Hand-over note after the visit to the promotions house

The customer supplies gift toys to a large drinks manufacturer and has its terms reopened every year. It wants a mini remote control toy robot that stands on its own infrared controller, for children of five and up. Volume is 200,000 sets a year.

What the toy does:
- It drives forward and backward on command, at 80 mm/s or more on a table, from 1.5 m away. Steering is not asked for.
- Its face lights up while it is on.
- Head and arms are posed by hand and stay put. The arms lift from hanging to at least level.
- It does not fall on its back when it reverses suddenly.
- A child will also push it along by hand. That must not break it.

Limits:
- Robot on controller, arms hanging: within 75 x 75 mm and 105 mm high, to suit the display tray.
- At most 110 g with all cells.
- The robot runs at 4.5 V. Robot and controller both use throwaway cells that any shop sells, with at least an hour of driving per set.
- Use is indoors, on tables and smooth floors, with the usual lint and hair.

Safety: EN 71-1 and EN 62115. Cell doors open only with a tool, and their screws stay with the door. The drinks maker's own test pulls head, arms and legs with 70 N in any direction.

Because of the yearly talks, the customer wants bought parts to be catalogue items, so that it can change source.

We have the usual toy factory: moulding in hard and soft plastics, blow moulding, welding, printing, painting and assembly lines. Regular suppliers do die casting, stamping, springs, turned and headed parts, sewn goods, motors and circuit boards.

**Design reasoning**

**1. What the robot must survive**

The working loads are tiny: a robot of roughly 40 g weighs 0.4 N. The 70 N pull is what sizes the limbs. Hand pushing rules out a drive that locks, and the height limit sets the room for everything else. I give the controller 21 mm of height and the robot 73 mm, which makes 94 mm.

**2. Wheels hidden in the feet**

Walking legs would suit a robot. With a stride of about 10 mm, though, 80 mm/s takes eight steps a second, and each hip becomes a loaded joint. So the legs are fixed covers over wheels. Two 14 mm tyred wheels drive at the heels and two 7 mm idlers carry the toes, 22.5 mm ahead.

The heels end 8.7 mm behind the driven axle and 0.9 mm above the floor. They catch a backward tilt at between 6 and 7 degrees, against an estimated balance point of 19.

**3. Cells that fit the chest**

Three AAA cells would give 4.5 V and a long life, but they are 44.3 mm long and weigh 34.5 g. The torso is 37.4 mm across. Three LR44 cells stack to 16.2 mm and weigh 6 g, so they lie across the back.

A coil spring of 1.1 N/mm takes up the difference between makes, pressing with 1.5 N on the shortest stack and 2.8 N on the longest. The controller has the room for two AAA cells side by side.

**4. A motor that button cells can feed**

LR44 cells sag under load, so the 6 x 12 mm coreless motor has a 45 ohm winding. The decoder holds it at 2.8 V by duty.

- Speed: an estimated 5,280 rpm under load, divided by 40.6, gives 130 rpm at the axle. On a 14 mm tyre that is 95 mm/s.
- Torque: stall is 0.33 x 2.8/4.5 x 40.6 = 8.3 mN m before losses, and about 5 after them. The tyres slip at about 1.6, so more motor would be wasted.

**5. Three spur stages**

A worm would give the ratio in one step but would lock when a child pushes the robot. Two spur stages of 6.4 need a wheel of 45 teeth on a 7-tooth pinion. At module 0.4 that is 18 mm across, on an axle 7 mm above the floor.

Three stages (7:28, 8:26, 8:25) fit. Acetal and nylon alternate along the train. The compound gears turn on 1 mm steel pins caught between case and cover. The teeth are deep, so that they still overlap when seats are 0.14 mm too far apart. The closed case keeps lint out. When the robot is pushed, the motor generates, and a clamp holds its rail at 7 V.

**6. Joints that stay where a child leaves them**

A tight plastic peg relaxes, and a detent gives only set positions. Instead, a small TPE pad is squeezed 0.6 mm against a flange at each shoulder and at the neck. I estimate 7 mN m at a shoulder; an arm of about 2 g needs about 0.4.

Lugs stop the arms at 6.5 and 108 degrees. The neck stops at 25 degrees each way, so its wires are not wrung.

**7. Holding on to limbs at 70 N**

- *Arms.* A flanged 4.8 mm peg is trapped between the torso halves. A sideways pull near the middle of the fist, 23 mm from the axis, makes the block heel on a rim of 4.1 mm radius. The lever alone gives 70 x 23/4.1 = 390 N. An outward pull adds its own 70 N, which makes about 33 MPa over 14 mm² of peg. At the far corner of the fist, 29 mm out, it is about 40 MPa. That is near the yield of ABS, so the arms are moulded in PC, which yields at about 60 MPa. A pull that swings the arm against its stop puts at least 70 x 29/4.7 = 432 N on the peg's lug. Over the 4.2 mm² of its root that is about 100 MPa in shear, which breaks PC too.
- *Legs.* One screw sits in the middle of the guard, and a socket in the foot props against the gearbox. A pull at the top rim puts 70 x (24.4 - 2.25)/(13.5 - 2.25) = 138 N on the screw. I estimate that it holds 290 N. A pull to one side of the screw is harsher. The toe is 20 mm ahead of it, and its post bears less than 2 mm behind it: on their own they would put over 70 x 22/2 = 770 N on the screw. So two ribs in each leg prop it on seats on the hips, 10 mm ahead of the screw and 12 mm behind. That leaves 70 x 32/12 = 187 N from the toe and 70 x 29.9/10 = 209 N from the back of the guard. For an outward pull the sole is the worst place, 12.9 mm below the screw, while the ribs reach 5.7 mm above it: 70 x 18.6/5.7 = 228 N. An upward pull at the toe turns the leg about its screw instead. Only the gearbox's peg in the foot's socket, 9.1 mm below the screw, holds against that: 70 x 20/9.1 = 154 N. Over its 3.8 mm² that is about 40 MPa in shear, more than ABS bears.
- *Head.* The helmet halves close under a neck flange that overlaps the collar by 2.7 mm all round, except at the front gap for the stop. A sideways pull at the crown, 28 mm above the neck's seat of 7.4 mm radius, puts up to 70 x 28/7.4 = 265 N on the flange. Whether neck and flange bear that has yet to be worked out.

**8. Doors that keep their screws**

Each door hooks in by a tab and closes with an M2 screw in a brass insert. The screw is run through a thread in the door and then hangs by its neck. It engages the insert by 2.3 mm and floats 2.5 mm, so it comes free while the door lies shut.

**9. Controller as pedestal**

The buttons leave 23.4 mm between their caps, and the tyres measure 23 mm over their outer faces, so the wheels stand between them and the soles, 0.6 mm up, clear the caps. The caps float 0.35 mm, so the lid never preloads a switch. The emitter looks out at the front edge. The receiver looks up through a window in the robot's crown, where no limb can cover it.

**10. Wires**

Five wires run down the neck, two come from the motor and two from the cells. They end in keyed plugs of five, two and three ways, so a mix-up shows at once. No wire enters an arm.

**Making**

- Shells, legs, fists, doors and buttons: moulded ABS, which takes thread-forming screws and bonding. Walls are mostly 1.1 to 1.4 mm. The main shells part on flat seams, with 0.5 to 1 degree of draft.
- Visor and crown window: moulded PC, smoked and infrared-passing. Arms: moulded PC, in white.
- Gears: moulded acetal and PA6. Wheels: acetal. Tyres and pads: TPE.
- Axles: headed steel, one pattern for both positions.
- Contacts: stamped brass with barbs. Springs: coiled wire. Boards: FR4.
- Bought: motor, cells, lamp, emitter, receiver, switches, plugs and sockets, pins, inserts and screws. Eleven 1.7 x 5 screws close everything except the doors.

**Assembly**

1. Fit the controller's insert, contacts, board and buttons; close the lid with three screws; load the cells and shut the door.
2. On the bench, press the pinion on the motor, the last gear on its axle and the tyres on their wheels; bond the fists to the arms; fit insert, contacts and pads in the rear torso, visor, lamp, receiver and window in the front of the helmet, and the last pad in its rear.
3. Lay pins, motor, axles and gears in the gearbox case, grease all but the motor, and screw on the cover.
4. Press on the wheels, then fit the legs from the sides.
5. Set the rear torso on the waist, slide in the board and plug in motor and cells.
6. Lay in the arms and screw on the front torso.
7. Plug in the head and close the helmet round the neck.
8. Load the button cells and shut their door.

For service, cells need one screw. The board needs the helmet and torso opened, with two screws each.

**Check against the brief**

- Size, 75 x 75 x 105 mm: met. 63.5 mm wide, 65.4 mm deep over the emitter, 94 mm high.
- Mass, 110 g: to be tested. The estimate is 93 g.
- 4.5 V and shop cells: met, with three LR44 of 1.5 V in the robot and two AAA in the controller.
- Speed: to be tested. 95 mm/s is calculated; tired cells are the doubt.
- Range of 1.5 m: to be tested, above all from low down, since the receiver looks up.
- One hour of driving: to be tested. 120 mAh at 28 mA is four hours on paper, less as the cells sag. The controller's AAA cells, of about 1,000 mAh, give 25 hours even at a steady 40 mA.
- Lit face: to be tested for brightness, since the visor is dark.
- Arms from hanging to level: met, from 6.5 degrees off plumb to 108. Holding a pose: to be tested as the pads age.
- No fall in reverse: to be tested. The heels land well before the balance point.
- Pushing by hand: to be tested.
- Lint and hair: to be tested. The gears are enclosed, but hair can still wind round the axle ends.
- 70 N pull: missed at the seats of the arms' flanges, at their stop lugs and at the legs' pegs, and still to be tested all over. A pull at the far corner of the fist puts up to 70 x 29/4.1 + 70 = 565 N on the flange, which bears on 11.7 mm² of the torso. That is 48 MPa, over the yield of ABS. A wider flange has to be worked out, together with the pad, lug and stops that go by its size. The lug meets its stops on less than 2 mm², which 432 N would crush. It needs a far larger face there and about three times its present root, or a stop farther from the axis. An upward pull at the toe puts 154 N on a leg's peg, which would shear. Lips on the hips' seats, which catch the leg's ribs from above and below, have to be worked out to stop the leg from turning. The legs need the test at toe, heel and sole, since 228 N on a screw that holds an estimated 290 leaves little to spare. It also presses the screw's head on 5.2 mm² of the leg with 44 MPa, about the yield of ABS.
- Doors: tool and captive screw met. The two standards are to be tested.
- Catalogue parts: missed for the motor, which is wound to order, and in doubt for the door screws, with their short thread and thin neck. Will the customer accept both made to drawings of its own, which any maker can quote for?
- 200,000 sets a year: the processes suit it, but the number of cavities in each mould has to be worked out with the factory.

The gearbox clears the floor by only 0.45 mm. That is the price of a low axle with a gear on it, and it rules out carpet.

The model below doesn't have the wider flange and stronger stop on the arms' pegs or the lips on the legs' seats, and it can't be released without them. The customer's answer on motor and door screws must come before release too.

design.py (build123d, millimetres) builds the pieces and their assembly, and ends with product, the parts list, where each made piece names the folder of its shop programs. Its other words: bodies: what moves as one, the first standing still; joins: how the copies of a body hold; joints: a tree, each at 0 in the pose drawn; holds_by: the pair that keeps a setting, or hand, or load; lifts_off: kept on by its weight, or free to be pulled out; flexible: thin and springy; stops: copies that meet at the end of a range; couples: gears, screws, belts and cables; springs: their two ends; cables: drawn only; order: each copy with the way it comes from, and how far; show: about six seconds of the product at work; yearly: how many are made in a year; spec: the ratings, loads, sizes and flows of such a product; drives: what moves each axis; tolerances: datums, sizes and fits that matter, by piece. Part 1 of 3:

FILE: design.py
"""Mini remote control toy robot, standing on its infrared controller."""

from functools import cache
from math import acos, atan2, cos, degrees, hypot, pi, radians, sin, sqrt, tan

from build123d import *


# ---- Mouldings and screws
WALL = 1.2
RIB = 1.0
DRAFT = 1
SHUT_OFF = 3  # where the mould's halves close on each other
FINE_DRAFT = 0.5  # ribs, bosses and bores
GAP = 0.15  # round doors and buttons
PLAY = 0.1  # on the radius of the joints that a hand turns
SCREW_D, SCREW_L, SCREW_HEAD, SCREW_HEAD_H = 1.7, 5, 3.2, 1.4  # TAPPING 1.7x5
PILOT, SCREW_CLEAR = 1.35, 1.9
BOSS, WELL, WELL_TUBE = 3.6, 3.8, 5.8
SPIGOT = 0.8  # each boss enters the tube that faces it
LEAD_IN = 0.3

# ---- Door screws. Each is run through its door's thread and then hangs there by its neck.
# It floats 2.5 mm, more than the 2.3 that it holds in its insert, and its thread parks in the counterbore over the insert.
DOOR_CUP, DOOR_SEAT = 5.6, 1.2
CAPTIVE_D, CAPTIVE_PITCH, CAPTIVE_L, CAPTIVE_THREAD, CAPTIVE_NECK, CAPTIVE_HEAD = 2, 0.4, 6, 2.3, 1.45, 3.4  # M2x6
INSERT_D, INSERT_L, INSERT_BOSS = 3, 3, 5.6  # INSERT M2x3
PARK_D, PARK_L = 3.6, 2.5

# ---- Friction pads: about 2 N each, for 7 mN m at a shoulder and 19 at the neck
PAD_D, PAD_L, PAD_SQUEEZE, PAD_PRESS = 2, 4, 0.6, 0.2
PAD_BOSS, PAD_ROOM, PAD_GAP = 4.1, 2.3, 0.35

# ---- Pose
ROBOT_Y = 2.5
CONTROLLER_TURN = -2.5
HEAD_TURN = -9
ARM_RAISED = {1: 18, -1: 12}  # the robot's left (+x) and right

# ---- Helmet; the robot's heights count from the underside of its tyres
HELMET_R, HELMET_Z, HELMET_WALL = 19.3, 52.6, 1.3
CHIN_Z, CHIN_RISE, CHIN_FILLET = 47.6, 6, 1.6
COLLAR_R, COLLAR_Z = 13.5, 45.2
PANEL_X, PANEL_Y, PANEL_PROUD = 10.2, 7, 0.4
EAR_Z, EAR_ROOT = 56.2, 15
LEFT_EAR = (4.9, 21.2), (3.0, 23.5)  # radius and reach of each step
RIGHT_EAR = 4.4, 21.4
CREST = (23.6, 54, 64, 2.2), (22.2, 55, 65.8, 1.7)  # radius, from and to in z, half thickness
VISOR_Z, VISOR_TOP = 54, 63.8
VISOR_HALF, VISOR_TOP_HALF = 16.6, 10.9  # to the sharp corners
VISOR_CORNER, VISOR_T = 2.1, 1.1
BEAD_W, BEAD_PROUD = 1.15, 0.4
BROW_Y, BROW_SHIFT = 13.2, 11
LAMP_Z, LAMP_SEAT_Y = 58.9, -12.6
LAMP_D, LAMP_FLANGE, LAMP_L = 3, 3.8, 5.2  # LED 3
STAKE_X, STAKE_Y, STAKE_D, STAKE_HEAD, STAKE_HEAD_H = 7, -12.4, 1.8, 3, 0.7
WINDOW_D, WINDOW_FLANGE, WINDOW_Z, WINDOW_H = 3.4, 5.2, 69.3, 3.7
RECEIVER, RECEIVER_LENS, RECEIVER_LEAD = (5, 6.95, 2.8), (4, 2), 3  # TSOP38238 with its leads cropped
RECEIVER_NOSE, RECEIVER_GAP, LEAD_PITCH = 2.6, 0.3, 2.54
RECEIVER_Z = WINDOW_Z - RECEIVER_GAP - RECEIVER[2] - RECEIVER_LENS[1]
HELMET_SCREWS = [(side * 10.5, 54.5) for side in (-1, 1)]
HELMET_PINS = [(side * 9, 66.9) for side in (-1, 1)]
SEAM_PIN, SEAM_PIN_L = 1.5, 1.8
JOINT_Y = -2  # where the front shells' bosses meet the rear shells' tubes
NECK_R, NECK_BORE, NECK_SEAT_R, NECK_SEAT_Z = 5.8, 4.6, 7.4, 45.1
NECK_FLANGE_R, NECK_FLANGE_Z, NECK_TOP = 8.6, 46.8, 48.7
NECK_SWING, NECK_STOP_W = 25, 2.4

# ---- Torso
TORSO_R, TORSO_Z, BELLY_R = 18.7, 32, 14.4
TORSO_TOP, WAIST_Z = 44.7, 20
RING_Z, RING_R, RING_INNER, RING_GAP, RING_PROUD = 33.1, 7.3, 4.8, 0.9, 0.55
BADGE_R, BADGE_PROUD, BEVEL = 4.2, 0.7, 30
BARS = (41.5, 3.6), (42.7, 4.3), (43.9, 5.1)  # height and width
BAR_H, BAR_PROUD = 0.75, 0.35
SLIT_Z, SLIT_PITCH, SLITS, SLIT_W, SLIT_H, SLIT_DEEP = 22.7, 0.75, 4, 3.8, 0.4, 0.2
FLANK = (21, 39.4), (13.7, 36.9), (9.9, 36.7, 0.9), (9.9, 30.1, 0.7), (14.2, 28.3), (21, 23.6)
FLANK_BAND, FLANK_PROUD = 1.1, 0.45
SHOULDER_X, SHOULDER_Z, SPLAY = 18.6, 40.1, 4
STUB_R, STUB_RIM_R, STUB_RIM_W = 3.5, 4.1, 0.9
PEG_D, PEG_L, PEG_FLANGE, PEG_FLANGE_T, PEG_BORE, PEG_FILLET = 4.8, 5.1, 6.8, 2.2, 2.2, 0.3
LUG_R, LUG_SWEEP = 4.7, 36  # the stop lug on the peg's flange
ARM_DOWN, ARM_UP = 6.5, 108  # the lug meets a rib at each end, just before the arm would rub on guard or helmet
END_PLAY = 0.1
CELL_Y, CELL_Z = 8.6, 30.2
TORSO_SCREWS = [(side * 13.4, CELL_Z) for side in (-1, 1)]
WELL_LIP_Y = 8.5  # the wells open sideways from here, so that no feather edge is left
TORSO_PINS = [(side * 13.6, 24.3) for side in (-1, 1)]

# ---- Cells, contacts and the robot's cell bay
LR44_D, LR44_H, LR44_COUNT = 11.6, 5.4, 3  # IEC LR44
AAA_D, AAA_L = 10.3, 44.3  # IEC LR03, 10.5 x 44.5 at most
STACK = LR44_H * LR44_COUNT
CONTACT_T, CONTACT_W, CONTACT_H, BRIDGE_H = 0.3, 7, 8, 9.5  # the bridge reaches down to the door
BUMP_AT, BUMP_D, BUMP_H = 4.2, 1, 1.2  # the bump meets a plus pole, or centres a spring
TAG_W, TAG_L, TAG_HOLE = 1.6, 4.7, 0.8
BARB, BARB_AT = 0.25, (1, 2.2)  # the barbs bite into the slot's sides
# 1.1 N/mm: 1.5 N on the shortest cells, 2.8 N on the longest, and 890 MPa when pressed solid, which leaves no set
SPRING_WIRE, SPRING_D, SPRING_COILS, SPRING_FREE, SPRING_FITTED = 0.35, 4.2, 2.5, 5.2, 2.6  # small enough for the minus flat of either cell
CONTACT_SLOT, CONTACT_THROAT, TAG_SLOT = 0.5, 5.4, (1.0, 2.2)
BAY_CONTACT_X = (STACK + BUMP_H + SPRING_FITTED) / 2 + CONTACT_T  # the back of the robot's contacts
CONTACT_FOOT_Y = CELL_Y - BUMP_AT
BAY_R, BAY_DRAFT = 6, 2
BAY_END = BAY_CONTACT_X - CONTACT_T - BUMP_H + 0.2  # the bump stands proud of the end wall
SIGN_L, SIGN_W, SIGN_DEEP, SIGN_X = 3, 0.7, 0.2, 6  # polarity signs in the floor of a bay
DOOR_HALF = 10.5
DOOR_SCREW, DOOR_BOSS_Y = (-4, 39.2), 13.4
TAB_W, TAB_L = 3.2, 1.3

# ---- Main board and power switch
BOARD_Z, BOARD_T = 42, 0.8  # its parts hang below it
BOARD_HALF, BOARD_SHOULDER, BOARD_TONGUE = (10.1, 11.2), 8.4, 8.8
BOARD_NOSE, BOARD_NOTCH_Y = (6.4, -12.6), 6.3  # the notch clears the door screw's boss
BOARD_RIB_X, BOARD_RIB_Y = 9.5, 5.6
SWITCH_AT, SWITCH_BODY, SWITCH_LEVER, SWITCH_TRAVEL, SWITCH_PITCH = (4.4, 9.8), (8.5, 3.5, 3.7), (2, 6, 1.5), 2, 2.5
SWITCH_Z = BOARD_Z - BOARD_T - SWITCH_BODY[2] / 2
SWITCH_DISH, SWITCH_DISH_Y = (4, 1.75, 3), 13.2  # half its width, and how far below and above the lever it ends
WIRE, WIRE_BEND, SWITCH_HOLE = 0.6, 1.85, 0.9
# Keyed headers of 1.25 mm pitch (Molex 53047 with 51021 plugs). No two have the same number of ways.
PIN_PITCH, PIN_W, PIN_L, PIN_HOLE, PIN_OFFSET = 1.25, 0.32, 1.6, 0.5, 0.45
SOCKET_END, SOCKET_DEEP, SOCKET_H, SOCKET_WALL, SOCKET_FLOOR, PLUG_TOP, PLUG_KEY, PLUG_GRIP = 1.5, 3.2, 4.2, 0.5, 1.5, 5.7, 0.8, 0.02
WAYS = {"Head": 5, "Motor": 2, "Cell": 3}
MOTOR_SOCKET, CELL_SOCKET = (-3.5, -10), (2.8, -10)  # under the board; the head's stands on it, in the neck

# ---- Drive: 7:28, 8:26 and 8:25 give 40.6:1
# The teeth are deep: with seats 0.14 too far apart and all play taken up, the contact ratio is still over 1.
MODULE, PRESSURE_ANGLE, SHIFT, BACKLASH = 0.4, 20, 0.5, 0.09
PINION_ADDENDUM, WHEEL_ADDENDUM, ROOT_ROOM, UNDERCUT, ROOT_FLARE = 0.9, 1.35, 0.12, 0.05, 0.1
STAGES = (7, 28), (8, 26), (8, 25)  # from the motor to the axle
STAGE_X = 5.2, 3.4, 1.3
STAGE_WAY = 64, 153, 165  # from each wheel to its pinion, from +y toward +z
FACE_W, PINION_W = 1.4, 2.4
GEAR_PIN, GEAR_PIN_L, GEAR_BORE, GEAR_PIN_X = 1, 10, 1.06, (-0.6, -1.8)  # ISO2338 1x10
PIN_SEAT, PIN_END_PLAY, SEAT_POSITION = 1.02, 0.4, 0.14
GEAR_BOSS, GEAR_HUB, GEAR_HUB_L, GEAR_RELIEF = 2.8, 3.6, 3, 11.1
MOTOR_D, MOTOR_L, MOTOR_SHAFT, MOTOR_X = 6, 12, 0.8, 4.4
MOTOR_SHAFT_L = STAGE_X[0] + PINION_W - MOTOR_X  # a flat ram presses the pinion flush with its end
MOTOR_LEADS, WIRE_SLOT, SLEEVE_D = 2.4, 3.4, 8.7
SLEEVE_PRESS, PINION_PRESS = 0.09, 0.06  # both as the motor's maker asks
# The axle steps up from its knurled ends to the journals, the gear's knurled seat and the collar: no knurl passes through a bore that fits it.
AXLE_END, AXLE_D, AXLE_SEAT, AXLE_COLLAR, AXLE_COLLAR_L = 1.2, 1.5, 1.7, 2.5, 1
AXLE_L, AXLE_POINT, AXLE_BORE, AXLE_FLOAT, PRESS = 23, 0.25, 1.6, 0.3, 0.05
COLLAR_X = STAGE_X[2] - GEAR_HUB_L - AXLE_COLLAR_L
TYRE_D, TYRE_W, RIM_D, RIM_RIDGE, TYRE_STRETCH = 14, 1.7, 11.6, 0.35, 0.4
HUB_D, HUB_L, HUB_PROUD = 3.5, 3.1, 0.55
HUB_X = AXLE_L / 2 - HUB_L
IDLER_D, IDLER_W = 7, 2.2
AXLE = 9.5, TYRE_D / 2
IDLER = -13, IDLER_D / 2


def stepped(start, stage):
    """The centre of a stage's pinion, from that of its wheel."""
    far, way = MODULE * sum(STAGES[stage]) / 2, radians(STAGE_WAY[stage])
    return start[0] + far * cos(way), start[1] + far * sin(way)


SECOND = stepped(AXLE, 2)
FIRST = stepped(SECOND, 1)
MOTOR = stepped(FIRST, 0)

# ---- Chassis: hips and gearbox in two halves
SEAM_X = 2.6  # behind the left leg
HIP_R, HIP_FLAT, HIP_Z, ARCH_R = 12.7, 12.4, 8, 7.5
WAIST_R, WAIST_FLAT, WAIST_RIM, WAIST_RIM_Z = 10.6, 9.5, 1, 21.35
CASE_HALF, CASE_WALL, CASE_TAIL_R = 8.1, 1.1, 6.55
NOSE = (-15, 7.2), (-19.5, 7.2, 1.4), (-19.5, 4.1, 1.4), (-14, 0.85, 3)
CASE_SCREWS, CASE_SPIGOT = ((-7.7, 4.1), (6.6, 16.9)), 3.6  # their bosses guide the cover on before the pins enter it
LEG_SCREW, LEG_POST_X = (-1, 13.5), 17.3  # the screw holds the leg by its middle
LEG_PEG, LEG_PEG_D, LEG_PEG_X = (-2.7, 4.4), 2.2, 11  # its socket props the foot on the gearbox
# Seats on the hips for the leg's ribs, which take an outward pull at toe, heel or sole: y, and from and to in z. The rear one clears the gearbox screw and the tyre.
LEG_PROPS, LEG_PROP_X, LEG_PROP_W = ((-11, 11.5, 19.2), (11, 15.6, 19.2)), 12.5, 2

# ---- Legs
LEG_X, LEG_WALL = 2.35, 1.3
GUARD_X, GUARD_R, GUARD_Z, GUARD_TUCK_R = 2.2, 18.9, 13.5, 13
RIM_PEAK, RIM_SLOPE, RIM_ROUND, RIM_DRAFT = 25.4, 23, 12, 3
GROOVE_DROP, GROOVE_W, GROOVE_DEEP, GROOVE_X = 1.7, 0.7, 0.3, 3.6
FOOT_X, TOE_Y, TOE_Z, INSTEP_Z, SOLE_Z, HEEL_R = 16.9, -21, 3.4, 8.7, 0.6, 8.7
HEEL_Z = 0.9  # the heels catch a backward tilt at 6 degrees, well short of the balance at 19
TOE_LINES, TOE_LINE_D = (7.3, 4.6), 0.6

# ---- Arms and fists
BLOCK_W, BLOCK_H, BLOCK_D, BLOCK_ROUND, BLOCK_Z = 8.8, 8.6, 8, 0.9, 0.6
BLOCK_RING_X, BLOCK_RING_D, BLOCK_RING_W = 5, 4.4, 0.4
BLOCK_WALL, BLOCK_ROOT = 1.4, 1.8
KNOB_D, KNOB_L, KNOB_Z = 3.7, 1.7, 1
CAP_D, CAP_L, CAP_Z = 4.4, 3.9, 4.4
ARM_W, FOREARM_W, ARM_DEEP, ELBOW = 6.7, 5.9, 5.2, 12  # the forearm points this far below square
ELBOW_Z, WRIST_Y, WRIST_Z, FOREARM_TOP, FOREARM_UNDER = -16.9, -9.2, -18, 7.6, 4
TENON_X, TENON_Z, TENON_L, GLUE = (1.2, 5.2), (-2.9, 6.5), 4.2, 0.05
FIST_W, FIST_H, FIST_L, KNUCKLE = 8.2, 10.7, 8, 2.1
FINGERS, FINGER_GROOVE = 4, 0.55
THUMB_W, THUMB_Z, THUMB_L, THUMB_BEVEL = 6.2, 8, 6.6, 1.1
PLATE_X, PLATE_H, PLATE_L = 9.1, 9, 4.6

# ---- Controller
CONTROLLER_D, CONTROLLER_H, SHELL_WALL = 63.5, 21, 1.4
LID_R, LID_ROUND, STEP_Z, SEAM_Z = 30.5, 1.4, 14.3, 11.8
BOWL_Z, FOOT_R, FOOT_ROUND = 10, 26.4, 2
BUTTON_X, BUTTON_D, BUTTON_PROUD = 18.3, 13.2, 0.3
BUTTON_FLANGE, BUTTON_FLANGE_Z, BUTTON_KEY, BUTTON_FLOAT = 14.6, 17.2, 1.6, 0.35
ARROW, ARROW_PROUD = ((0, -4), (3, -0.6), (1.7, -0.6), (1.7, 3.6)), 0.2
EMITTER_D, EMITTER_FLANGE, EMITTER_L, EMITTER_Y, EMITTER_Z = 5, 5.8, 8.6, -25, 11  # LED 5
EMITTER_PITCH, EMITTER_PAD_Y = 2.54, -21
AAA_Y, AAA_Z, AAA_BAY_R = 5.35, 6.7, 5.35
AAA_BAY_Z = AAA_Z + AAA_BAY_R + RIB  # the bay's back
AAA_FOOT_Z = AAA_Z + BUMP_AT
AAA_RECESS, AAA_SIGN = 0.4, (18.5, 4.6)  # only the pip of a plus pole reaches a bump
LID_SCREWS = (0, 22.3), (-15, -17), (15, -17)
LID_JOINT_Z = 10
HATCH_SCREW, HATCH_TAB_W = (0, 13.9), 12
SENDER_Z, SENDER_T = 13.5, 1  # the controller's board
SENDER_HALF, SENDER_STEM = (26.5, 8), (8, -23.5)
SENDER_PINS, SENDER_PIN_D = ((-10.5, -5.5), (10.5, 5.5)), 1.8
SENDER_HOLE, TAG_PAD_HOLE, EMITTER_HOLE = 2, 1.9, 0.9
TACT_W, TACT_H, TACT_BODY_H, TACT_PLUNGER, TACT_PADS, TACT_TRAVEL = 6, 4.3, 3.5, 3.5, (8, 4.5), 0.25


# ---- Sketch and feature helpers
FRONT, SIDE = Plane.XZ, Plane.YZ  # FRONT looks toward -y, SIDE toward +x
FAR = 25


def outline(*corners):
    """A face through corners (u, v), or (u, v, radius) where they are rounded."""
    spots, turns = [Vector(c[0], c[1]) for c in corners], []
    for k, corner in enumerate(corners):
        at, back, on = spots[k], spots[k - 1], spots[(k + 1) % len(spots)]
        back, on = (back - at).normalized(), (on - at).normalized()
        if len(corner) > 2:
            half = acos(back.dot(on)) / 2
            reach, crown = corner[2] / tan(half), corner[2] / sin(half) - corner[2]
            turns.append((at + back * reach, at + (back + on).normalized() * crown, at + on * reach))
        else:
            turns.append((at,))
    with BuildSketch(Plane.XY) as sketch:
        with BuildLine():
            for turn, after in zip(turns, turns[1:] + turns[:1]):
                if len(turn) > 1:
                    ThreePointArc(*turn)
                Line(turn[-1], after[0])
        make_face()
    return sketch.sketch


def span(u0, u1, v0, v1, radius=0):
    return outline(*[(u, v, radius) if radius else (u, v) for u, v in ((u0, v0), (u1, v0), (u1, v1), (u0, v1))])


def disc(d, at=(0, 0)):
    with BuildSketch(Plane.XY) as sketch:
        with Locations(at):
            Circle(d / 2)
    return sketch.sketch


def grown(shape, by):
    with BuildSketch(Plane.XY) as sketch:
        add(shape)
        if by:
            offset(amount=by, kind=Kind.INTERSECTION)
    return sketch.sketch


def drawn(shape, plane, start, end, draft=0):
    """A sketch drawn from start to end along the plane's normal, narrowing by the draft."""
    with BuildPart(Plane.XY) as prism:
        extrude(shape, abs(end - start), dir=(0, 0, 1), taper=draft)
        if prism.part.center().Z * (end - start) < 0:
            mirror(about=Plane.XY, mode=Mode.REPLACE)
    return plane.offset(start).location * prism.part


def flared(shape, plane, start, end, draft=FINE_DRAFT):
    """The same, widening from its true size at start."""
    return drawn(grown(shape, abs(end - start) * tan(radians(draft))), plane, end, start, draft)


def turned(*corners, plane=Plane.XY, at=(0, 0)):
    """A profile of (radius, height) revolved about the plane's normal."""
    with BuildPart(Plane.XY) as solid:
        revolve((Plane.XZ * outline(*corners)).faces(), Axis.Z)
    return plane.location * Pos(*at) * solid.part


def rod(d, at, plane, start, end, draft=FINE_DRAFT):
    """A boss or core pin of diameter d at start, which widens toward end."""
    return turned((0, start), (d / 2, start), (d / 2 + abs(end - start) * tan(radians(draft)), end), (0, end), plane=plane, at=at)


def ball(r, z, y=0):
    return Pos(0, y, z) * Solid.make_sphere(r)


def level(z, rise):
    """A floor or roof of a front shell: at z on the seam, rising toward the front."""
    return Plane((0, 0, z), z_dir=(0, sin(radians(rise)), cos(radians(rise))))


def screw_boss(at, plane, joint, root, deep=SCREW_L - 0.4):
    """A boss from the joint to its root, with the pilot hole and its lead-in."""
    way, lean = (1 if root > joint else -1), tan(radians(FINE_DRAFT))
    return turned((PILOT / 2 + 0.2, joint), (BOSS / 2 - 0.3, joint), (BOSS / 2, joint + way * 0.3), (BOSS / 2 + abs(root - joint) * lean, root), (0, root),
                  (0, joint + way * deep), (PILOT / 2 - deep * lean / 2, joint + way * deep), (PILOT / 2 + deep * lean / 2, joint + way * 0.3), plane=plane, at=at)


def screw_well(at, plane, joint, mouth, floor=WALL, spigot=SPIGOT):
    """What is cut from the facing piece: the boss's socket, the screw's hole and the well for its head."""
    way, lean = (1 if mouth > joint else -1), tan(radians(FINE_DRAFT))
    socket, seat = joint - way * (spigot + 0.1), joint + way * floor
    return turned((0, socket), (BOSS / 2 + 0.1 + spigot * lean, socket), (BOSS / 2 + 0.08, joint), (SCREW_CLEAR / 2, joint), (SCREW_CLEAR / 2, seat), (WELL / 2, seat),
                  (WELL / 2 + abs(mouth - seat) * lean, mouth), (0, mouth), plane=plane, at=at)


def funnel(d, at, mouth, end, lead=LEAD_IN):
    """A hole along x with a lead-in at its mouth."""
    way = 1 if end > mouth else -1
    return turned((0, mouth - way * 0.05), (d / 2 + lead + 0.05, mouth - way * 0.05), (d / 2, mouth + way * lead), (d / 2, end), (0, end), plane=SIDE, at=at)


def insert_hole(at, plane, mouth, grow=0):
    """The counterbore in which a door screw's thread parks, and the insert's seat under it; or the steel or boss round them."""
    park, seat, floor = PARK_D / 2 + grow, INSERT_D / 2 + grow, mouth + PARK_L + INSERT_L + 0.5 + grow
    return turned((0, mouth - 0.1), (park + 0.03, mouth - 0.1), (park, mouth + PARK_L), (seat, mouth + PARK_L), (seat, floor), (0, floor), plane=plane, at=at)


def insert_boss(at, plane, mouth):
    return rod(INSERT_BOSS, at, plane, mouth + PARK_L + INSERT_L + 0.5 + RIB, mouth)


def door_hole(at, plane, boss, tapped):
    """The well for a door screw's head, and the hole that is tapped under it."""
    r, seat = (CAPTIVE_D - CAPTIVE_PITCH * (not tapped)) / 2, boss - DOOR_SEAT
    return turned((0, boss + 1), (r, boss + 1), (r, seat), (WELL / 2, seat), (WELL / 2 + 0.05, seat - 5), (0, seat - 5), plane=plane, at=at)


def polarity(plus, minus):
    """The signs for the two poles of a cell."""
    with BuildSketch(Plane.XY) as signs:
        with Locations(plus, minus):
            Rectangle(SIGN_L, SIGN_W)
        with Locations(plus):
            Rectangle(SIGN_W, SIGN_L)
    return signs.sketch


def seam_pin(at):
    return turned((0, 0.5), (SEAM_PIN / 2, 0.5), (SEAM_PIN / 2, 0.3 - SEAM_PIN_L), (SEAM_PIN / 2 - 0.25, -SEAM_PIN_L), (0, -SEAM_PIN_L), plane=FRONT, at=at)


def pad_boss(at, flange_r, root):
    """The boss of a friction pad, behind a flange of that radius."""
    return rod(PAD_BOSS, at, FRONT, -flange_r - PAD_GAP, -root)


def pad_pocket(at, flange_r):
    """It grips the pad's heel, and leaves the rest room to bulge."""
    floor, grip = PAD_SQUEEZE - PAD_L - flange_r, (PAD_D - PAD_PRESS) / 2
    return turned((0, -flange_r), (PAD_ROOM / 2 + 0.05, -flange_r), (PAD_ROOM / 2, floor + 1.4), (grip, floor + 1), (grip, floor), (0, floor), plane=FRONT, at=at)


def make_friction_pad():
    with BuildPart(Plane.XY) as pad:
        Cylinder(PAD_D / 2, PAD_L, align=(Align.CENTER, Align.CENTER, Align.MIN))
        fillet(pad.edges().filter_by(GeomType.CIRCLE), 0.3)
    return pad.part


def seam_socket(at):
    return rod(SEAM_PIN + 0.15, at, FRONT, -SEAM_PIN_L - 0.4, 0.5)


# ---- Head
@cache
def helmet_skin(grow=0):
    """The front half of the dome and its collar, or of a surface that far outside them."""
    with BuildPart(Plane.XY) as collar:
        with Locations((0, 0, COLLAR_Z + 2)):
            Cylinder(COLLAR_R + grow, 8)
        split(bisect_by=FRONT)
        split(bisect_by=level(COLLAR_Z - grow * WALL / HELMET_WALL, DRAFT))
    with BuildPart(Plane.XY) as skin:
        add(ball(HELMET_R + grow, HELMET_Z))
        split(bisect_by=FRONT)
        split(bisect_by=level(CHIN_Z - grow, CHIN_RISE))
        chin = skin.faces().filter_by(GeomType.PLANE).sort_by(Axis.Z)[0]
        fillet(chin.edges().filter_by(GeomType.CIRCLE), max(CHIN_FILLET + grow, 0.6))
        add(collar.part)
    return skin.part


def ears(grow=0):
    """Two stepped discs on the robot's left and one on its right; their ends are slightly coned."""
    (big, inner), (small, outer), (right, reach) = [(r + grow, x + grow) for r, x in (*LEFT_EAR, RIGHT_EAR)]
    edge = 0.6 if not grow else 0.3
    with BuildPart(Plane.XY) as pods:
        add(turned((0, EAR_ROOT), (big, EAR_ROOT), (big, inner - 0.15, edge), (small, inner), (small, outer - 0.2, edge), (0.5, outer), (0, outer), plane=SIDE, at=(0, EAR_Z)))
        add(turned((0, -EAR_ROOT), (right, -EAR_ROOT), (right, 0.3 - reach, edge + 0.3), (0.5, -reach), (0, -reach), plane=SIDE, at=(0, EAR_Z)))
        split(bisect_by=FRONT)
    return pods.part


@cache
def helmet_half():
    """What the front and the rear of the helmet have alike, lying as the front."""
    with BuildPart(Plane.XY) as panels:
        for side in (-1, 1):
            add(drawn(span(side * PANEL_X, side * FAR, HELMET_Z, HELMET_Z + FAR), FRONT, 0, PANEL_Y, DRAFT))
        add(ball(HELMET_R + PANEL_PROUD, HELMET_Z), mode=Mode.INTERSECT)
    with BuildPart(Plane.XY) as half:
        add(helmet_skin())
        add(panels.part)
        for radius, low, high, thick in CREST:
            with BuildSketch(mode=Mode.PRIVATE) as crest:
                add(disc(2 * radius, (0, HELMET_Z)))
                add(span(-FAR, -PANEL_X, low, high), mode=Mode.INTERSECT)
                fillet(crest.vertices().sort_by(Axis.X)[:2], 0.7)
            add(drawn(crest.sketch, FRONT, 0, thick, 4))
        add(ears())
        add(helmet_skin(-HELMET_WALL), mode=Mode.SUBTRACT)
        add(ears(-WALL), mode=Mode.SUBTRACT)
        add(rod(2 * (NECK_R + PLAY), (0, 0), Plane.XY, COLLAR_Z - 1, CHIN_Z, 0), mode=Mode.SUBTRACT)
        add(rod(WINDOW_D + 0.1, (0, 0), Plane.XY, WINDOW_Z, WINDOW_Z + WINDOW_H, 0), mode=Mode.SUBTRACT)
    return half.part


def visor_outline(grow=0):
    low, high = (VISOR_HALF, VISOR_Z, VISOR_CORNER), (VISOR_TOP_HALF, VISOR_TOP, VISOR_CORNER + 0.4)
    return grown(outline(low, high, (-high[0], *high[1:]), (-low[0], *low[1:])), grow)


def visor_patch(shape, outer, inner):
    """The part of the dome behind a shape, between two depths."""
    with BuildPart(Plane.XY) as patch:
        add(shape)
        add(ball(HELMET_R + outer, HELMET_Z), mode=Mode.INTERSECT)
        add(ball(HELMET_R + inner, HELMET_Z), mode=Mode.SUBTRACT)
    return patch.part


STAKES = [(side * STAKE_X, LAMP_Z) for side in (-1, 1)]
STAKE_PROUD = STAKE_HEAD_H * (STAKE_HEAD / STAKE_D) ** 2
NECK_PAD = 0, (NECK_FLANGE_Z + NECK_TOP) / 2


def make_helmet_front():
    with BuildPart(Plane.XY) as brow:
        add(drawn(span(-VISOR_TOP_HALF, VISOR_TOP_HALF, VISOR_TOP + BEAD_W / 2, WINDOW_Z), FRONT, BROW_Y - 1, FAR))
        add(ball(sqrt((BROW_Y + BROW_SHIFT) ** 2 + HELMET_R**2 - BROW_Y**2), HELMET_Z, BROW_SHIFT), mode=Mode.SUBTRACT)
    with BuildPart(Plane.XY) as inside:
        for at in HELMET_SCREWS:
            add(screw_boss(at, FRONT, -JOINT_Y, FAR, 8))
        for at in HELMET_PINS:
            add(rod(BOSS - 0.2, at, FRONT, 0, FAR))
        for at in STAKES:
            add(rod(STAKE_HEAD + 1.2, at, FRONT, -STAKE_Y, FAR))
        add(rod(LAMP_D + 2.2, (0, LAMP_Z), FRONT, -LAMP_SEAT_Y, FAR))
        # the receiver's cradle and its end stop
        half, shelf = RECEIVER[0] / 2 + 0.1, RECEIVER_Z - 0.07
        add(flared(span(-half - RIB, half + RIB, shelf - RIB, shelf), FRONT, -RECEIVER_NOSE, FAR))
        for side in (-1, 1):
            add(flared(span(side * half, side * (half + RIB - 0.05), shelf - RIB / 2, shelf + 2), FRONT, -RECEIVER_NOSE, FAR))
        add(flared(span(-RIB / 2, RIB / 2, shelf - RIB / 2, shelf + 2), FRONT, RECEIVER_NOSE + 0.05, FAR))
        add(ball(HELMET_R - HELMET_WALL + 0.3, HELMET_Z), mode=Mode.INTERSECT)
    with BuildPart(Plane.XY) as front:
        add(helmet_half())
        add(brow.part, mode=Mode.SUBTRACT)
        add(visor_patch(drawn(visor_outline(BEAD_W), FRONT, 4, FAR), BEAD_PROUD, -0.8))
        add(visor_patch(flared(visor_outline(RIB + 0.1), FRONT, PANEL_Y + 0.6, FAR), -0.9, -2 * VISOR_T))  # the floor behind the visor
        add(visor_patch(flared(span(-VISOR_TOP_HALF + 1.3, VISOR_TOP_HALF - 1.3, VISOR_TOP, VISOR_TOP + 2), FRONT, BROW_Y - 1.7, FAR), -1, -2 * VISOR_T))  # backs the brow
        add(inside.part)
        add(flared(span(-NECK_STOP_W / 2, NECK_STOP_W / 2, COLLAR_Z + 0.7, NECK_TOP), FRONT, NECK_R + 0.4, COLLAR_R - 0.8))  # neck stop
        add(visor_patch(drawn(visor_outline(0.1), FRONT, 2, FAR), 2, -VISOR_T), mode=Mode.SUBTRACT)
        add(rod(LAMP_D + 0.1, (0, LAMP_Z), FRONT, -LAMP_SEAT_Y - 1, FAR), mode=Mode.SUBTRACT)
        for at in STAKES:
            add(rod(STAKE_D + 0.2, at, FRONT, -STAKE_Y - 1, FAR), mode=Mode.SUBTRACT)
        for at in HELMET_PINS:
            add(seam_pin(at))
    return front.part


def make_helmet_rear():
    with BuildPart(Plane.XY) as inside:
        for at in HELMET_SCREWS:
            add(rod(WELL_TUBE, at, FRONT, SPIGOT - JOINT_Y, -FAR))
        for at in HELMET_PINS:
            add(rod(BOSS - 0.2, at, FRONT, 0, -FAR))
        add(ball(HELMET_R - HELMET_WALL + 0.3, HELMET_Z), mode=Mode.INTERSECT)
    with BuildPart(Plane.XY) as rear:
        mirror(helmet_half(), about=FRONT)
        add(pad_boss(NECK_PAD, NECK_FLANGE_R, COLLAR_R - 0.7))
        add(pad_pocket(NECK_PAD, NECK_FLANGE_R), mode=Mode.SUBTRACT)
        add(inside.part)
        for at in HELMET_SCREWS:
            add(screw_well(at, FRONT, -JOINT_Y, -FAR), mode=Mode.SUBTRACT)
        for at in HELMET_PINS:
            add(seam_socket(at), mode=Mode.SUBTRACT)
    return rear.part


def make_visor(staked=True):
    """Its two posts pass through the helmet and are staked hot; staked=False gives it as moulded."""
    with BuildPart(Plane.XY) as posts:
        for at in STAKES:
            add(rod(STAKE_D, at, FRONT, -STAKE_Y - (0 if staked else STAKE_PROUD), FAR, 0))
            if staked:
                add(rod(STAKE_HEAD, at, FRONT, -STAKE_Y - STAKE_HEAD_H, -STAKE_Y, 0))
        add(ball(HELMET_R - VISOR_T / 2, HELMET_Z), mode=Mode.INTERSECT)
    with BuildPart(Plane.XY) as visor:
        add(visor_patch(drawn(visor_outline(), FRONT, 2, FAR), 0, -VISOR_T))
        add(posts.part)
    return visor.part


def make_crown_window():
    r = WINDOW_D / 2
    with BuildPart(Plane.XY) as window:
        with BuildSketch(Plane.XZ):
            add(outline((0, 0), (WINDOW_FLANGE / 2, 0), (WINDOW_FLANGE / 2 - 0.05, RIB), (r, RIB), (r - 0.05, WINDOW_H, r - 0.2), (0, WINDOW_H)))
        revolve(axis=Axis.Z)
    return window.part


# ---- Torso
@cache
def torso_skin(grow=0):
    """The front half of the torso, or of a surface that far outside it."""
    upper, lower, hub = TORSO_R + grow, BELLY_R + grow, TORSO_R - BELLY_R
    with BuildPart(Plane.XY) as skin:
        with BuildSketch(Plane.XZ):
            with BuildLine():
                chest = CenterArc((0, TORSO_Z), upper, 0, 70)
                belly = CenterArc((hub, TORSO_Z), lower, -80, 80)
                Polyline(chest @ 1, (0, (chest @ 1).Y), (0, (belly @ 0).Y), belly @ 0)
            make_face()
        revolve(axis=-Axis.Z, revolution_arc=180)
        split(bisect_by=level(TORSO_TOP + grow, -DRAFT), keep=Keep.BOTTOM)
        split(bisect_by=level(WAIST_Z - grow, FINE_DRAFT))
    return skin.part


@cache
def back_skin(grow=0):
    with BuildPart(Plane.XY) as skin:
        mirror(torso_skin(grow), about=FRONT)
    return skin.part


def relief(shape, outer, inner, skin=torso_skin):
    """The part of the torso's skin behind a shape, between two depths."""
    with BuildPart(Plane.XY) as patch:
        add(shape)
        if outer is not None:
            add(skin(outer), mode=Mode.INTERSECT)
        add(skin(inner), mode=Mode.SUBTRACT)
    return patch.part


def shoulder(side):
    """The frame of an arm: on its axis, at its inner face."""
    return Pos(side * SHOULDER_X, 0, SHOULDER_Z) * Rot(0, -side * SPLAY, 0)


def waist_outline(grow=0):
    """The chassis' waist, whose two flats key it in the torso."""
    with BuildSketch(Plane.XY) as waist:
        Circle(WAIST_R + grow)
        Rectangle(2 * FAR, 2 * (WAIST_FLAT + grow), mode=Mode.INTERSECT)
    return waist.sketch


def peg_room(side):
    """The peg's bearing, eased for its fillets, and the room round its flange."""
    r, flange, inner, ease = PEG_D / 2 + PLAY, PEG_FLANGE / 2 + 0.2, END_PLAY - PEG_L, PEG_FILLET
    back = -PEG_L - PEG_FLANGE_T - END_PLAY - 0.2
    profile = (0, 0), (r + ease, 0), (r, -END_PLAY - ease), (r, inner + ease), (r + ease, inner + 0.02), (flange, inner + 0.01), (flange, back), (0, back)
    return shoulder(side) * turned(*[(radius, side * x) for radius, x in profile], plane=SIDE)


def arm_stop(side):
    """A rib in the back, between the pad's boss and the screw's tube. The peg's lug lands on its edge."""
    slope, low, inner = tan(radians(LUG_SWEEP - ARM_DOWN)), LUG_R + 0.2, -PEG_L - PEG_FLANGE_T - 0.5
    edge = outline((0, 0), (low * slope, -low), (low * slope, -FAR), (FAR, -FAR), (FAR, 0))
    with BuildPart(Plane.XY) as stop:
        add(shoulder(side) * flared(span(side * inner, side * (inner + 2), -2 * STUB_R - 0.5, -1.5), FRONT, 0, -FAR))
        add(shoulder(side) * drawn(edge, SIDE, -FAR, FAR), mode=Mode.INTERSECT)
        add(shoulder(side) * rod(PEG_FLANGE + 0.5, (0, 0), SIDE, 0, -side * FAR / 2, 0), mode=Mode.SUBTRACT)
    return stop.part


@cache
def torso_half():
    """What the front and the rear of the torso have alike, lying as the front."""
    bearing_x = END_PLAY - PEG_L
    with BuildPart(Plane.XY) as stubs:
        for side in (-1, 1):
            profile = (0, -4), (STUB_R, -4), (STUB_R, -STUB_RIM_W - END_PLAY - 0.05), (STUB_RIM_R, -STUB_RIM_W - END_PLAY), (STUB_RIM_R, -END_PLAY - 0.08), (0, -END_PLAY)
            add(shoulder(side) * turned(*[(r, side * x) for r, x in profile], plane=SIDE))
        add(turned((0, TORSO_TOP - 1), (NECK_SEAT_R, TORSO_TOP - 1), (NECK_SEAT_R, NECK_SEAT_Z - 0.05), (NECK_R, NECK_SEAT_Z),
                   (NECK_R, NECK_FLANGE_Z - 0.2), (NECK_FLANGE_R, NECK_FLANGE_Z), (NECK_FLANGE_R, NECK_TOP), (0, NECK_TOP + 0.3)))  # neck
        split(bisect_by=FRONT)
    with BuildPart(Plane.XY) as inside:
        for side in (-1, 1):
            add(shoulder(side) * flared(span(side * bearing_x, 0, -STUB_R - 0.1, STUB_R + 1), FRONT, 0, FAR / 2))
            with BuildSketch(mode=Mode.PRIVATE) as rib:  # a slotted rib for each corner of the board
                add(span(side * BOARD_RIB_X - RIB / 2, side * BOARD_RIB_X + RIB / 2, BOARD_Z - BOARD_T - 1.6, TORSO_TOP))
            add(flared(rib.sketch, FRONT, BOARD_RIB_Y, FAR))
        add(torso_skin(-WALL / 2), mode=Mode.INTERSECT)
        end = -BOARD_SHOULDER - GAP - PLAY
        slot = (end, BOARD_Z - BOARD_T - PLAY), (end, BOARD_Z + PLAY), (1 - BOARD_RIB_Y, BOARD_Z + 2 * PLAY), (1 - BOARD_RIB_Y, BOARD_Z - BOARD_T - 2 * PLAY)
        add(drawn(outline(*slot), SIDE, -BOARD_HALF[0] - 0.3, BOARD_HALF[0] + 0.3), mode=Mode.SUBTRACT)
    with BuildPart(Plane.XY) as half:
        add(torso_skin())
        add(stubs.part)
        add(torso_skin(-WALL), mode=Mode.SUBTRACT)
        add(inside.part)
        add(rod(2 * NECK_BORE, (0, 0), Plane.XY, BOARD_Z, CHIN_Z + 2, 0), mode=Mode.SUBTRACT)
        add(drawn(waist_outline(0.1), Plane.XY, WAIST_Z - 1, WAIST_Z + 2), mode=Mode.SUBTRACT)
        for side in (-1, 1):
            add(peg_room(side), mode=Mode.SUBTRACT)
    return half.part


def shoulder_pad(side):
    """Where a friction pad bears on the peg's flange, in the arm's frame."""
    return -side * (PEG_L + PEG_FLANGE_T / 2), 0


def bevel(r, way=1):
    """The sloping flank of a round relief on the chest, as two corners of its profile."""
    skin = sqrt(TORSO_R**2 - r**2) + 0.15
    return [(r - way * (y - skin) * tan(radians(BEVEL)), y) for y in (TORSO_R - 3, TORSO_R + 0.8)]


def make_torso_front():
    with BuildSketch() as gaps:
        with Locations((0, RING_Z)):
            for slant in (-45, 45):
                Rectangle(3 * RING_R, RING_GAP, rotation=slant)
    with BuildPart(Plane.XY) as ring:
        add(turned(*bevel(RING_R), *bevel(RING_INNER, -1)[::-1], plane=FRONT, at=(0, RING_Z)))
        add(drawn(gaps.sketch, FRONT, 5, FAR), mode=Mode.SUBTRACT)
    with BuildSketch() as bars:
        for z, width in BARS:
            with Locations((0, z)):
                Trapezoid(width + 0.4, BAR_H, 75, rotation=180)
    with BuildSketch() as flanks:
        add(outline(*FLANK))
        add(grown(outline(*[corner[:2] for corner in FLANK]), -FLANK_BAND), mode=Mode.SUBTRACT)
        mirror(about=Plane.YZ)
    with BuildSketch() as slits:
        with Locations(*[(0, SLIT_Z + k * SLIT_PITCH) for k in range(SLITS)]):
            Rectangle(SLIT_W, SLIT_H)
    with BuildPart(Plane.XY) as inside:
        for at in TORSO_SCREWS:
            add(screw_boss(at, FRONT, -JOINT_Y, FAR, 7))
        for at in TORSO_PINS:
            add(rod(BOSS - 0.2, at, FRONT, 0, FAR))
        ledge = -LUG_R * cos(radians(ARM_UP))
        for side in (-1, 1):  # the lug of a raised arm lands under this ledge
            add(shoulder(side) * flared(span(-side * (PEG_L + 2), -side * (PEG_L - 0.5), ledge, ledge + WALL), FRONT, PEG_FLANGE / 2 + 0.25, FAR / 2))
        add(torso_skin(-WALL / 2), mode=Mode.INTERSECT)
    swing, lean = radians(NECK_SWING), NECK_STOP_W / 2 / cos(radians(NECK_SWING))
    with BuildPart(Plane.XY) as neck_gap:  # the helmet's stop swings in this gap of the flange
        wide = lean + 2 * NECK_R * tan(swing)
        add(drawn(outline((lean, 0), (-lean, 0), (-wide, -2 * NECK_R), (wide, -2 * NECK_R)), Plane.XY, COLLAR_Z + 0.5, NECK_TOP + 1))
        add(rod(2 * NECK_R, (0, 0), Plane.XY, COLLAR_Z, CHIN_Z + 3, 0), mode=Mode.SUBTRACT)
    with BuildPart(Plane.XY) as front:
        add(torso_half())
        add(relief(ring.part, RING_PROUD, -0.3))
        add(relief(turned((0, FAR), (0, 5), *bevel(BADGE_R), plane=FRONT, at=(0, RING_Z)), BADGE_PROUD, -0.3))
        add(relief(drawn(bars.sketch, FRONT, 5, FAR), BAR_PROUD, -0.3))
        add(relief(drawn(flanks.sketch, FRONT, 0, FAR), FLANK_PROUD, -0.3))
        add(relief(drawn(slits.sketch, FRONT, 5, FAR), None, -SLIT_DEEP), mode=Mode.SUBTRACT)
        add(inside.part)
        add(neck_gap.part, mode=Mode.SUBTRACT)
        add([peg_room(side) for side in (-1, 1)], mode=Mode.SUBTRACT)  # again, through the flanks' bands
        for at in TORSO_PINS:
            add(seam_pin(at))
    return front.part


def contact_pocket(x, face, foot, mouth, floor, tag=True, width=CONTACT_W):
    """The T-slot for a contact whose back is at x, in an end wall at face. It runs along z from the contact's foot to the bay's mouth; the tag's slot goes on through the floor."""
    back = x + 0.02
    with BuildPart(Plane.XY) as pocket:
        add(flared(span(back - CONTACT_SLOT, back, -width / 2 + 0.02, width / 2 - 0.02), Plane.XY, foot, mouth))
        throat = (width - CONTACT_W + CONTACT_THROAT) / 2
        add(flared(span(face - 1, back - CONTACT_SLOT / 2, -throat, throat), Plane.XY, foot, mouth))
        if tag:
            add(drawn(span(back - TAG_SLOT[0], back, -TAG_SLOT[1] / 2, TAG_SLOT[1] / 2), Plane.XY, foot, floor))
    return pocket.part


def bay_end(side):
    """The frame of a contact's pocket in the robot: x along the cells, z toward the back."""
    return Plane((0, 0, CELL_Z), x_dir=(side, 0, 0), z_dir=(0, 1, 0)).location


def door_outline(grow=0):
    with BuildSketch(Plane.XY) as door:
        add(span(-DOOR_HALF - grow, DOOR_HALF + grow, CELL_Z - BAY_R - 0.25 - grow, CELL_Z + BAY_R + 0.25 + grow, 1 + grow))
        with Locations((DOOR_SCREW[0], DOOR_SCREW[1] - 2)):
            SlotCenterToCenter(4, DOOR_CUP + 2 * grow, rotation=90)
    return door.sketch


def bay_room(grow=0, half=BAY_END):
    """The trough for the button cells, or the block round it."""
    floor, r, lean = CELL_Y - BAY_R + 0.1 - grow, BAY_R - 0.15 + grow, (FAR - CELL_Y + BAY_R) * tan(radians(BAY_DRAFT))
    trough = outline((FAR, CELL_Z - r - lean), (floor, CELL_Z - r, 4 + grow), (floor, CELL_Z + r, 4 + grow), (FAR, CELL_Z + r + lean))
    with BuildPart(Plane.XY) as room:
        add(drawn(trough, SIDE, -FAR, FAR))
        add(flared(span(-half, half, WAIST_Z, TORSO_TOP), FRONT, -floor + 1, -FAR), mode=Mode.INTERSECT)
    return room.part


def tab_slot():
    """The core's way through the bay's lower wall, which leaves a lip for the door's tab."""
    half, low = TAB_W / 2 + 0.3, CELL_Z - BAY_R - TAB_L - 0.9
    with BuildPart(Plane.XY) as slot:
        add(flared(span(-half, half, low, CELL_Z - BAY_R + 2.3), FRONT, -CELL_Y - BAY_R - 1, -1, SHUT_OFF))
        add(back_skin(-WALL), mode=Mode.INTERSECT)
    return slot.part


def switch_slot():
    half_x, half_z = (SWITCH_LEVER[0] + SWITCH_TRAVEL + 1) / 2, (SWITCH_LEVER[2] + 1) / 2
    return drawn(span(SWITCH_AT[0] - half_x, SWITCH_AT[0] + half_x, SWITCH_Z - half_z, SWITCH_Z + half_z, 0.4), FRONT, RIB + 0.2 - SWITCH_DISH_Y, -SWITCH_DISH_Y - 0.2)


def switch_dish(grow=0):
    """The lever stands in this dish, and 1 mm proud of the back, where a fingertip gets hold of it."""
    half, below, above = [size + grow for size in SWITCH_DISH]
    return flared(span(SWITCH_AT[0] - half, SWITCH_AT[0] + half, SWITCH_Z - below, SWITCH_Z + above, 1 + grow), FRONT, grow - SWITCH_DISH_Y, -FAR, DRAFT)


def well_mouth(at, grow=0):
    half = WELL / 2 + 0.15 + grow
    return flared(span(at[0], 2 * at[0], at[1] - half, at[1] + half), FRONT, grow - WELL_LIP_Y, -FAR, DRAFT)


def door_frame(wide):
    """What lies behind the door and that far round it, up to the screw's cup."""
    with BuildPart(Plane.XY) as frame:
        add(flared(door_outline(wide), FRONT, -6, -FAR))
        split(bisect_by=level(DOOR_SCREW[1], DRAFT), keep=Keep.BOTTOM)
    return frame.part


def make_torso_rear():
    with BuildPart(Plane.XY) as inside:
        add(bay_room(RIB, DOOR_HALF + RIB))
        add(relief(door_frame(RIB + GAP), -WALL / 2, -2 * WALL, back_skin))
        add(rod(DOOR_CUP + 2 * RIB + 0.3, DOOR_SCREW, FRONT, RIB - DOOR_BOSS_Y, -FAR))
        add(insert_boss(DOOR_SCREW, FRONT, -DOOR_BOSS_Y))
        for at in TORSO_SCREWS:
            add(rod(WELL_TUBE, at, FRONT, SPIGOT - JOINT_Y, -FAR))
            add(flared(span(at[0] * 1.18, at[0] * 1.4, at[1] - WELL_TUBE / 2 - 0.1, at[1] + WELL_TUBE / 2 + 0.1), FRONT, -WELL_LIP_Y + WALL, -FAR))
            add(flared(span(at[0] * 1.18, at[0] * 1.4, at[1] - RIB, at[1] + RIB), FRONT, -0.3, -FAR))
        for at in TORSO_PINS:
            add(rod(BOSS - 0.2, at, FRONT, 0, -FAR))
        for side in (-1, 1):
            add(shoulder(side) * pad_boss(shoulder_pad(side), PEG_FLANGE / 2, FAR))
            add(arm_stop(side))
            add(flared(span(side * BOARD_RIB_X, side * (BOARD_RIB_X + 1.6), BOARD_Z - BOARD_T - 1.55, BOARD_Z - BOARD_T - 0.4), FRONT, -BOARD_RIB_Y - 0.1, -FAR))  # ties it to the board's rib
        add(switch_dish(RIB))
        add(drawn(span(-FAR, FAR, WAIST_Z, TORSO_TOP), FRONT, 0, -FAR) - back_skin(-WALL / 2), mode=Mode.SUBTRACT)
    with BuildPart(Plane.XY) as rear:
        mirror(torso_half(), about=FRONT)
        add(inside.part)
        add(relief(flared(door_outline(GAP - 0.05), FRONT, -9, -FAR), None, -WALL - 0.05, back_skin), mode=Mode.SUBTRACT)
        add(bay_room(), mode=Mode.SUBTRACT)
        add(flared(door_cup_room(), FRONT, -DOOR_BOSS_Y, -FAR), mode=Mode.SUBTRACT)
        add(insert_hole(DOOR_SCREW, FRONT, -DOOR_BOSS_Y), mode=Mode.SUBTRACT)
        add(drawn(polarity((SIGN_X, CELL_Z), (-SIGN_X, CELL_Z)), FRONT, BAY_R - CELL_Y - 0.1 + SIGN_DEEP, -CELL_Y), mode=Mode.SUBTRACT)
        add(tab_slot(), mode=Mode.SUBTRACT)
        add(switch_dish(), mode=Mode.SUBTRACT)
        add(switch_slot(), mode=Mode.SUBTRACT)
        for side in (-1, 1):
            add(bay_end(side) * contact_pocket(BAY_CONTACT_X, BAY_END, CONTACT_FOOT_Y, FAR, 0), mode=Mode.SUBTRACT)
            add(shoulder(side) * pad_pocket(shoulder_pad(side), PEG_FLANGE / 2), mode=Mode.SUBTRACT)
        for at in TORSO_SCREWS:
            add(screw_well(at, FRONT, -JOINT_Y, -FAR), mode=Mode.SUBTRACT)
            add(well_mouth(at), mode=Mode.SUBTRACT)
        for at in TORSO_PINS:
            add(seam_socket(at), mode=Mode.SUBTRACT)
    return rear.part


def door_cup_room(at=DOOR_SCREW, way=-1):
    with BuildSketch(Plane.XY) as room:
        with Locations((at[0], at[1] + way * 1.5)):
            SlotCenterToCenter(3, DOOR_CUP + 2 * GAP + 0.1, rotation=90)
    return room.sketch


def make_cell_door(tapped=True):
    edge = CELL_Z - BAY_R - 0.25
    with BuildPart(Plane.XY) as inside:
        add(rod(DOOR_CUP - 0.1, DOOR_SCREW, FRONT, -DOOR_BOSS_Y, -FAR))
        add(flared(span(0.8 - STACK / 2, STACK / 2 - 0.8, CELL_Z - RIB / 2, CELL_Z + RIB / 2), FRONT, -CELL_Y - LR44_D / 2 - 0.15, -FAR))  # keeps the cells down
        add(back_skin(-WALL / 2), mode=Mode.INTERSECT)
    with BuildPart(Plane.XY) as door:
        add(relief(drawn(door_outline(), FRONT, -5, -FAR), 0, -WALL, back_skin))
        add(inside.part)
        for side in (-1, 1):  # eased where the corners dip as it is tilted open
            add(relief(drawn(span(side * (DOOR_HALF - 3), side * FAR, edge - 1, edge + 4), FRONT, -5, -FAR), 0.28 - WALL, -2 * WALL, back_skin), mode=Mode.SUBTRACT)
        add(relief(drawn(span(-TAB_W / 2, TAB_W / 2, edge, edge + 1.6), FRONT, -5, -FAR), -WALL / 2, -WALL - RIB - 0.1, back_skin))
        add(relief(drawn(span(-TAB_W / 2, TAB_W / 2, edge - TAB_L + 0.2, edge + 0.5), FRONT, -5, -FAR), -WALL - 0.1, -WALL - RIB - 0.1, back_skin))  # tab
        add(door_hole(DOOR_SCREW, FRONT, -DOOR_BOSS_Y, tapped), mode=Mode.SUBTRACT)
    return door.part


def pin_row(name):
    """Where a header's pins stand along its length."""
    return [(k - (WAYS[name] - 1) / 2) * PIN_PITCH for k in range(WAYS[name])]


HEAD_PINS = [(PIN_OFFSET, y) for y in pin_row("Head")]  # receiver plus, minus and signal, lamp plus and minus
MOTOR_PINS, CELL_PINS = [[(x + along, y + PIN_OFFSET) for along in pin_row(name)] for name, (x, y) in (("Motor", MOTOR_SOCKET), ("Cell", CELL_SOCKET))]

def make_main_board():  # it lies face down
    (wide, long), step, (nose, front) = BOARD_HALF, BOARD_SHOULDER, BOARD_NOSE
    notch = [DOOR_SCREW[0] + side * (INSERT_BOSS / 2 + 0.3) for side in (1, -1)]
    ahead = [(nose, front, 1), (BOARD_TONGUE, front + BOARD_TONGUE - nose, 1), (BOARD_TONGUE, -step, 0.5), (wide, -step), (wide, step)]
    behind = [(BOARD_TONGUE, step, 0.5), (BOARD_TONGUE, long, 1), (notch[0], long, 0.5), (notch[0], BOARD_NOTCH_Y, 1), (notch[1], BOARD_NOTCH_Y, 1), (notch[1], step, 0.5)]
    rim = *ahead, *behind, *[(-x, y, *r) for x, y, *r in ahead[::-1]]
    with BuildPart(Plane.XY) as board:
        with BuildSketch():
            add(outline(*[(x, -y, *r) for x, y, *r in rim[::-1]]))
            with Locations(*[(x, -y) for x, y in (*HEAD_PINS, *MOTOR_PINS, *CELL_PINS)]):
                Circle(PIN_HOLE / 2, mode=Mode.SUBTRACT)
            with Locations(*[(SWITCH_AT[0] + k * SWITCH_PITCH, -SWITCH_AT[1]) for k in (-1, 0, 1)]):
                Circle(SWITCH_HOLE / 2, mode=Mode.SUBTRACT)
        extrude(amount=BOARD_T)
    return board.part


# ---- Arms: the robot's left one lies toward +x
WRIST = Rot(ELBOW, 0, 0) * Pos(0, WRIST_Y, WRIST_Z)


def limb_outline(forearm=True):
    """The upper arm from the side, with or without the forearm, whose corners are given from the wrist."""
    half = ARM_DEEP / 2
    at_wrist = lambda y, z, *r: (*tuple((WRIST * Pos(0, y, z)).position)[1:], *r)
    top, under = at_wrist(0, FOREARM_TOP), at_wrist(0, -FOREARM_UNDER)
    crook = -half, top[1] + (-half - top[0]) * tan(radians(ELBOW))
    with BuildSketch(Plane.XY) as limb:
        add(outline((half, -3.5), (-half, -3.5), crook, top, under, at_wrist(2.5, -FOREARM_UNDER, 2), (half + 0.6, ELBOW_Z, 4)))
        if not forearm:
            add(span(-half, FAR, -FAR, 0), mode=Mode.INTERSECT)
    return limb.sketch


def tenon_outline(grow=0, back=2):
    return Rot(0, 0, ELBOW) * Pos(WRIST_Y, WRIST_Z) * span(-TENON_L - grow, back, TENON_Z[0] - grow, TENON_Z[1] + grow, 0.3)


def arm_pocket(grow=0):
    """The arm is cored from its inner side, from below the shoulder into the tenon."""
    with BuildPart(Plane.XY) as pocket:
        add(drawn(grown(limb_outline(), grow - WALL), SIDE, -0.5, FOREARM_W - WALL + grow, DRAFT))
        add(drawn(grown(limb_outline(False), grow - WALL - 0.1), SIDE, -0.5, ARM_W - WALL + grow, DRAFT))
        add(drawn(tenon_outline(grow - RIB, 3), SIDE, -0.5, TENON_X[1] - RIB + grow, DRAFT))
    return pocket.part


def block_windows():
    """The shoulder block is cored from the back, above and below a rib."""
    windows = [span(BLOCK_ROOT, BLOCK_W - BLOCK_WALL + 0.2, BLOCK_Z + side * RIB / 2, BLOCK_Z + side * (BLOCK_H / 2 - WALL), 0.5) for side in (-1, 1)]
    return [drawn(window, FRONT, -BLOCK_D / 2 - 0.1, BLOCK_D / 2 - BLOCK_WALL, FINE_DRAFT) for window in windows]


@cache
def make_left_arm():
    with BuildPart(Plane.XY) as block:
        face = span(0, BLOCK_W, BLOCK_Z - BLOCK_H / 2, BLOCK_Z + BLOCK_H / 2, BLOCK_ROUND)
        add(drawn(face, FRONT, 0, BLOCK_D / 2, DRAFT))
        fillet(block.faces().sort_by(Axis.Y)[0].edges(), 0.5)
        mirror(about=FRONT)
        ring, rise, centre = BLOCK_RING_D / 2, BLOCK_D / 2, (BLOCK_RING_X, BLOCK_Z)
        add(turned((ring, rise + 0.1), (ring - 0.1, rise - 0.3), (ring - BLOCK_RING_W, rise - 0.3), (ring - BLOCK_RING_W - 0.1, rise + 0.1), plane=FRONT, at=centre), mode=Mode.SUBTRACT)
        add(turned((0, rise - 0.1), (ring - 0.6, rise - 0.1), (ring - 0.62, rise + 0.3, 0.35), (0, rise + 0.3), plane=FRONT, at=centre))
    with BuildPart(Plane.XY) as limb:
        for forearm, width in ((True, FOREARM_W), (False, ARM_W)):
            with BuildPart(mode=Mode.PRIVATE) as layer:
                add(drawn(limb_outline(forearm), SIDE, 0.1, width, DRAFT))
                fillet(layer.faces().sort_by(Axis.X)[-1].edges(), 0.4)
            add(layer.part)
        add(drawn(tenon_outline(), SIDE, *TENON_X, DRAFT))
    back, sweep = -PEG_L - PEG_FLANGE_T, radians(LUG_SWEEP)
    with BuildPart(Plane.XY) as peg:  # flanged, with a fillet at both ends and a stop lug
        add(turned((0, 1), (PEG_D / 2 + 0.5, 1), (PEG_D / 2 + 0.5, -0.02), (PEG_D / 2, -0.02, PEG_FILLET), (PEG_D / 2, -PEG_L, PEG_FILLET),
                   (PEG_FLANGE / 2, -PEG_L - 0.03), (PEG_FLANGE / 2, back + 0.03), (0, back), plane=SIDE))
        add(drawn(outline((0, 0), (0, -LUG_R), (LUG_R * sin(sweep), -LUG_R * cos(sweep))), SIDE, back + 0.1, -PEG_L - 0.15))
    with BuildPart(Plane.XY) as arm:
        add(block.part)
        add(turned((0, BLOCK_W - 1), (KNOB_D / 2, BLOCK_W - 1), (KNOB_D / 2, BLOCK_W + KNOB_L, 0.9), (0, BLOCK_W + KNOB_L), plane=SIDE, at=(0, KNOB_Z)))
        add(turned((0, 0.15), (CAP_D / 2, 0.15, 0.3), (CAP_D / 2, CAP_L, 1.6), (0, CAP_L), plane=SIDE, at=(0, CAP_Z)))
        add(limb.part)
        add(peg.part)
        add(rod(PEG_BORE, (0, 0), SIDE, 0, back - 1), mode=Mode.SUBTRACT)
        add(arm_pocket(), mode=Mode.SUBTRACT)
        add(block_windows(), mode=Mode.SUBTRACT)
    return arm.part


def fist_socket(grow=0):
    (x0, x1), (z0, z1), by = TENON_X, TENON_Z, GLUE + grow
    with BuildPart(Plane.XY) as socket:
        add(flared(span(x0 - by, x1 + by, z0 - by, z1 + by), FRONT, TENON_L + 0.4 + grow, -1))
        add(flared(span(x0 + 0.1 - grow, x1 - 0.1 + grow, z0 + 0.1 - grow, FIST_H / 2 - 1.6 + grow), FRONT, FIST_L - 1.7 + grow, 1))
    return socket.part
